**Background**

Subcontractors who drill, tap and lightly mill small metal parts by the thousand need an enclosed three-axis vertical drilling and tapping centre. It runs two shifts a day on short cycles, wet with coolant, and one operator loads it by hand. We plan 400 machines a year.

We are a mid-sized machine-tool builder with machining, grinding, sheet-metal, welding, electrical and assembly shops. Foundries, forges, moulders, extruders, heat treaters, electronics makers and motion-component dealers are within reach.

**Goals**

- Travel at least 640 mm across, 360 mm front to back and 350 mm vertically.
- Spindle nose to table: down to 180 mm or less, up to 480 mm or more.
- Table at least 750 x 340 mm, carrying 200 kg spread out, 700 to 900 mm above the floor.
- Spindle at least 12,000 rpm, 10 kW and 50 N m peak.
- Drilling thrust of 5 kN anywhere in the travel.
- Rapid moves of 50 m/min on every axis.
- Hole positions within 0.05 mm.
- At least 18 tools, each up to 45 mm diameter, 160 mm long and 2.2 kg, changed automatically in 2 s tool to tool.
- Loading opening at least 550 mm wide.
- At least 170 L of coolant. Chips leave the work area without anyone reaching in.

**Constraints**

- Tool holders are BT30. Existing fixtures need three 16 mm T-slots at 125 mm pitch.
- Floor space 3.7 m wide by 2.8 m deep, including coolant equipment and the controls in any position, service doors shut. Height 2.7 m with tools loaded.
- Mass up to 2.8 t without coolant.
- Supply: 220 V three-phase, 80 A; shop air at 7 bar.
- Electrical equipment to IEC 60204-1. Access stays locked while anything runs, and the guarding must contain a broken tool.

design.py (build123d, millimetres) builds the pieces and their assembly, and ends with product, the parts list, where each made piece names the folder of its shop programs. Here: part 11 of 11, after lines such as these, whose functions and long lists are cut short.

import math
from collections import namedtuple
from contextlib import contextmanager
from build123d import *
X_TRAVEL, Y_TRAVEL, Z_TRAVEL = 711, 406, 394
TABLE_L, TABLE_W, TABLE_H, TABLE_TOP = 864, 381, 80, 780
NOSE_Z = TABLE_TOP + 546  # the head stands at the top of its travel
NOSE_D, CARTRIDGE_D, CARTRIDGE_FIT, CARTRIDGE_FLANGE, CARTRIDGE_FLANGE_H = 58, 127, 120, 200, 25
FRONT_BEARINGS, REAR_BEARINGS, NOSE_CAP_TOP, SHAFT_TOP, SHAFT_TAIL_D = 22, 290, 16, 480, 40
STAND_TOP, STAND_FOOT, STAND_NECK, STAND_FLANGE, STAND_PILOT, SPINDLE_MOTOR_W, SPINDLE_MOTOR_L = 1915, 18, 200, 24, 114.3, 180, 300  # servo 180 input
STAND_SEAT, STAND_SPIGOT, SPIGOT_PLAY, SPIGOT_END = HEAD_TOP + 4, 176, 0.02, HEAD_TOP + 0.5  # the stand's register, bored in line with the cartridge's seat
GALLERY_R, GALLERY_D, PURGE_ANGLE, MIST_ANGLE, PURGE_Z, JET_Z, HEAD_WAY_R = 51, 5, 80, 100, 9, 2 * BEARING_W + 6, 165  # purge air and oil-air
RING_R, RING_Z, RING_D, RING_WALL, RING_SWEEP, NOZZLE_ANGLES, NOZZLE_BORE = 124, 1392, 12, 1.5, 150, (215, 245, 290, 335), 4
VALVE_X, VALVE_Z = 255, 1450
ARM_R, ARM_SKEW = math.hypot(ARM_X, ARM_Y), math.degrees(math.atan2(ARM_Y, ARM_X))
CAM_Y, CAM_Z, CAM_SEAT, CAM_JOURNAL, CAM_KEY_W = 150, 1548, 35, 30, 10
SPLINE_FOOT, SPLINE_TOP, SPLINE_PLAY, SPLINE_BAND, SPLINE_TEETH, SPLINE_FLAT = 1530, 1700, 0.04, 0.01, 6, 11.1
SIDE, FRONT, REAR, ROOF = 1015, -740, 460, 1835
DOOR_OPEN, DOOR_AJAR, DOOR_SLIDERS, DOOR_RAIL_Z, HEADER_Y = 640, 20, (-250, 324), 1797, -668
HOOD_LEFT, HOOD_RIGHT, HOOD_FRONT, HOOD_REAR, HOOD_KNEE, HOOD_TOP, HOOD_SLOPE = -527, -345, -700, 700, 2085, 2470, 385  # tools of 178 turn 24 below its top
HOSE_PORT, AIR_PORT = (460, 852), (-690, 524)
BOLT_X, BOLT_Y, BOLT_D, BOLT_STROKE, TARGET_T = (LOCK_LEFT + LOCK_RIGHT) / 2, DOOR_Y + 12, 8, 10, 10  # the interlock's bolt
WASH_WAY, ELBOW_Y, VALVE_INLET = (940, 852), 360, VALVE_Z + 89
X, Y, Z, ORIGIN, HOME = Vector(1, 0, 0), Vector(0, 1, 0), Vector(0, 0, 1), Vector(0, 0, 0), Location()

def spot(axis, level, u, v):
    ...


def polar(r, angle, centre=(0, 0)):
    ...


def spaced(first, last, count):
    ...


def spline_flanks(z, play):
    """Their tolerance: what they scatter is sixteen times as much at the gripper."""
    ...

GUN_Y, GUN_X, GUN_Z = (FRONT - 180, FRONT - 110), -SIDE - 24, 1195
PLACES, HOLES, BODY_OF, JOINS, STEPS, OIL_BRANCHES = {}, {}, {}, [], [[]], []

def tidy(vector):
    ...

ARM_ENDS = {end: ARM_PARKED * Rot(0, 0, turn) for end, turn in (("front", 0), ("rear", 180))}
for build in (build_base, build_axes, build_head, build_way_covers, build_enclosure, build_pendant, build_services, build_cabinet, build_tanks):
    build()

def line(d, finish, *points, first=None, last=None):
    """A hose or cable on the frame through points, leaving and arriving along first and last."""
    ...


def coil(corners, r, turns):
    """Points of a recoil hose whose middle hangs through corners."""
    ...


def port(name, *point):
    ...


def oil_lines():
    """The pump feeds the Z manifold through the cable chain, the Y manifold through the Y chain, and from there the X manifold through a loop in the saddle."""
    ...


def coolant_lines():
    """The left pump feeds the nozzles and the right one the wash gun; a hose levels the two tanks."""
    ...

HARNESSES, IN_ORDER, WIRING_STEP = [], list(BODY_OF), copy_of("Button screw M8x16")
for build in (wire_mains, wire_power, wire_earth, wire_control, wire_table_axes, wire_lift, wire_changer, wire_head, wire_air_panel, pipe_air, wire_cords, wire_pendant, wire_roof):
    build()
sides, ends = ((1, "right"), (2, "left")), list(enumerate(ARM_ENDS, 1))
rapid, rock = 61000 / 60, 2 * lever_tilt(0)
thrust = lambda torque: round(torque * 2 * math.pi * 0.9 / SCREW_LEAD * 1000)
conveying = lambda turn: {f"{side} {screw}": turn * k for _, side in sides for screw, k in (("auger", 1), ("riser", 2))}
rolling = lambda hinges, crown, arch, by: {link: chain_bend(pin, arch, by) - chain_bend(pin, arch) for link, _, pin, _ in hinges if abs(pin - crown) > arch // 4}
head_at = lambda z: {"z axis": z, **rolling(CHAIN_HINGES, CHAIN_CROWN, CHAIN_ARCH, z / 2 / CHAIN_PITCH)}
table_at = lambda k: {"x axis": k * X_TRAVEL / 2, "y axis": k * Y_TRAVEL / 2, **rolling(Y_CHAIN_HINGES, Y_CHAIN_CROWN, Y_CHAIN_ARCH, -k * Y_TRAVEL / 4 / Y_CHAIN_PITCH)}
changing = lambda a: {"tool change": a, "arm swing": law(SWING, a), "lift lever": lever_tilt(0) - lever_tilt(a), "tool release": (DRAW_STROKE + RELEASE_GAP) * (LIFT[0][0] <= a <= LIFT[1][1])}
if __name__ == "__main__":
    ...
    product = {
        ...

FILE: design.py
        "drives": [  # peak is what a motor could give; the X, Y and Z drives are set to stop at 28 N m, or 9.9 kN
            {"joint": "y axis", "by": ["Feed motor-1", "Feed motor shaft-1"], "rated": thrust(14.3), "peak": thrust(43), "speed": rapid, "brake": False},
            {"joint": "x axis", "by": ["Feed motor-2", "Feed motor shaft-2"], "rated": thrust(14.3), "peak": thrust(43), "speed": rapid, "brake": False},
            {"joint": "z axis", "by": ["Lift motor-1", "Lift motor shaft-1"], "rated": thrust(19.1), "peak": thrust(57), "speed": rapid, "brake": True},
            {"joint": "spindle", "by": ["Spindle motor-1", "Spindle motor shaft-1"], "rated": 42, "peak": 62, "speed": 15000 * 6, "brake": False},
            {"joint": "tool release", "by": ["Release cylinder-1", "Release piston-1"], "rated": 9000, "peak": 9000, "speed": 100, "brake": False},
            {"joint": "carousel", "by": ["Carousel motor-1", "Carousel motor shaft-1"], "rated": 140, "peak": 250, "speed": 300, "brake": True},
            {"joint": "tool change", "by": ["Cam motor-1", "Cam motor shaft-1"], "rated": 70, "peak": 100, "speed": 450, "brake": True},
            {"joint": "door lock", "by": ["Door interlock-1", "Interlock bolt-1"], "rated": 10, "peak": 10, "speed": 100, "brake": False},
            *[{"joint": f"{side} {screw.lower()}", "by": [f"{screw} motor-{n}", f"{screw} motor shaft-{n}"], "rated": 20, "peak": 30, "speed": speed, "brake": False}
              for n, side in sides for screw, speed in (("Auger", 90), ("Riser", 180))],
        ],
        "tools": [{"on": "Table-1", "at": [0, 40, TABLE_TOP], "payload_kg": 227}, {"on": "Spindle shaft-1", "at": [0, 0, NOSE_Z], "payload_kg": 2.5}],
        "carries": [{"on": ["Table-1"], "newtons": 2230}],
        "fills": [{"in": "Cam case-1", "of": "mineral oil", "litres": 5}],
        # Supplies
        #   220 V, 3 phases, 66 A: Mains inlet, Isolator, Main breaker 80 A, Main contactor, Spindle drive, in 35 mm2; earth in 16 mm2 to the Earth bar, and from there to cabinet, base and units
        #   310 V DC, 40 A: the Spindle drive's link, to the Braking resistor, and in 16 mm2 to the Link fuses; from a 20 A fuse each Servo amplifier (14 A) has its own pair of 4 mm2
        #   220 V, 3 phases, 16 A: Motor breaker, behind the contactor, in 2.5 mm2 to the two Changer amplifiers and the four starters
        #   115 V, 5 A: Control breaker, ahead of the contactor, and Transformer, to the Power supply
        #   24 V DC, 20 A: Power supply and the fused Terminal row, to Safety relay (2 A), Processor (6.3 A), IO board (4 A), each fan (4 A) and the drives' logic and brakes (6.3 A)
        # Loads, each with its drive or input and its cable's way
        #   Spindle motor 11.2 kW: Spindle drive; 4 x 16 mm2 by the spindle entry, fan and encoder by the column entry; cable chain
        #   X and Y motors 3 kW: Servo amplifiers 2 and 3; power and encoder, floor entry, tunnel entry; X by the Y chain and the Cable dropper
        #   Z motor 4 kW, cam and carousel motors 0.75 kW, all with brakes: Servo amplifier 1, Changer amplifiers 1 and 2; left entry
        #   Coolant pumps 750 W: Pump starters; each side's Auger motor and Riser motor, 90 W each: its Auger starter; all switched by the IO board; glands in the floor
        #   Three valves, Lubrication pump with level switch, pressure switch, two Piston switches: IO board; column entry, then panel entry or cable chain
        #   Work lamp and Probe receiver: IO board; right entry, Cable tray, glands in the roof
        #   Screen, and from it Beacon and Keypad, and from that four buttons and the Jog encoder: Processor; right entry, Cable tray, boom, pivot
        #   Emergency stop and Door interlock: Safety relay, which takes the torque off all six drives and drops the Main contactor, and frees the bolt only when the Spindle drive then reports standstill; right entry, boom
        "harnesses": HARNESSES,
        # Coolant and oil lines, and the blow gun's recoil hose, which is bought coiled
        "cables": [
            line(11, "#8a857c rubber", spot("y", FRONT - 24, *HOSE_PORT), (445, -810, 780), (215, -800, 440), (-240, -800, 210), (-700, -800, 335), (-1005, -820, 680), (-1102, -850, 820), (GUN_X, GUN_Y[1], GUN_Z - 45), first=-Y, last=Z),
            line(8, "black plastic", (AIR_PORT[0] + 110, FRONT - 20, AIR_PORT[1]), (-525, -760, 440), *coil([(-565, -740, 320), (-690, -730, 185), (-880, -720, 205), (-1010, -720, 400)], 36, 17),
                 (-1080, -780, 600), (-1100, -920, 830), (GUN_X, GUN_Y[0], GUN_Z - 45), first=X, last=Z),
            *oil_lines(), *coolant_lines(),
        ],
        "order": STEPS[0],
        "tolerances": {"together": [["Base", "Column"], ["Cam case", "Cam case lid"]],  # aligned, then reamed for their dowels
                       "Motor stand": {"datums": [[STAND_NECK / 2, 0, STAND_SEAT], [(STAND_SPIGOT - SPIGOT_PLAY) / 2, 0, STAND_SEAT - 1]],
                                       "features": [{"at": [(STAND_SPIGOT - SPIGOT_PLAY) / 2, 0, STAND_SEAT - 1], "size": [-0.015, 0.015]}, {"at": [STAND_PILOT / 2, 0, STAND_TOP - 4], "size": "H7", "position": 0.05}]},
                       "Turret": spline_flanks(CAM_Z + 30, 0), "Arm shaft": spline_flanks(CAM_Z + 30, -SPLINE_PLAY)},
        "show": [
            {"move": {"door": DOOR_OPEN, "carousel": 90, "spindle": 90 + ARM_SKEW}, "seconds": 1},
            *[{"move": changing(a), "seconds": 0.05, "steady": True} for a in range(10, 361, 10)],
            *[{"move": {**table_at(-k), **head_at(-250 * k), "spindle": 720 * k, **conveying(90 * k)}, "seconds": 0.12, "steady": True} for k in spaced(0, 1, 9)[1:]],
            {"move": {**head_at(-Z_TRAVEL), "spindle": 1440}, "seconds": 0.5},
            {"move": {**head_at(-250), "spindle": 720}, "seconds": 0.5},
            *[{"move": {**table_at(k), "spindle": 1440 + 720 * k, **conveying(160 + 70 * k)}, "seconds": 0.1, "steady": True} for k in spaced(-1, 1, 17)[1:]],
            *[{"move": {**table_at(k), **head_at(-250 * k), "door": (DOOR_OPEN + DOOR_AJAR) * k - DOOR_AJAR}, "seconds": 0.12, "steady": True} for k in spaced(1, 0, 9)[1:]],
            {"move": {"door lock": BOLT_STROKE}, "seconds": 0.2},
        ],
        "spec": {"grams": 2437000, "size": [None, None, HOOD_TOP], "volts": 220, "watts": 25000,
                 "mates": [["Spindle shaft-1", "BT30 spindle"], ["Table-1", "T-slot 16"]],
                 "loads": [{"joint": "spindle", "newton_metres": 62}, {"on": "Spindle cartridge-1", "newtons": 18700, "way": [0, 0, 1], "at": [0, 0, NOSE_Z]},
                           {"on": "Table-1", "newtons": 18700, "way": [0, 0, -1], "at": [0, 40, TABLE_TOP]}, {"in": "Coolant ring-1", "bar": 5}, {"in": "Release cylinder-1", "bar": 6}],
                 "flows": [{"of": "coolant", "bar": 2, "in": [VALVE_X, 30, VALVE_INLET], "out": tidy(port("Coolant nozzle-4", RING_R, 0, RING_Z - 58)), "bore": NOZZLE_BORE},
                           {"of": "air", "bar": 1.5, "in": tidy(port("Air fitting-1", 0, 0, 16)), "out": [*polar(NOSE_D / 2 + 1.5, PURGE_ANGLE), NOSE_Z + PURGE_Z], "bore": 2.5},
                           *[{"of": "air", "bar": 1.5, "in": tidy(port("Air fitting-2", 0, 0, 16)), "out": [*polar(35, MIST_ANGLE), NOSE_Z + z + JET_Z], "bore": 2.5} for z in (FRONT_BEARINGS, REAR_BEARINGS)]],
                 "work": [{"drive": axis, "by": "motor", "out": axis, "travel": travel, "newtons": force, "rated": thrust(torque)}
                          for axis, travel, force, torque in (("x axis", X_TRAVEL, 11300, 43), ("y axis", Y_TRAVEL, 11300, 43), ("z axis", Z_TRAVEL, 18700, 57))]},  # at the motors' full torque, above the drives' limit
    }
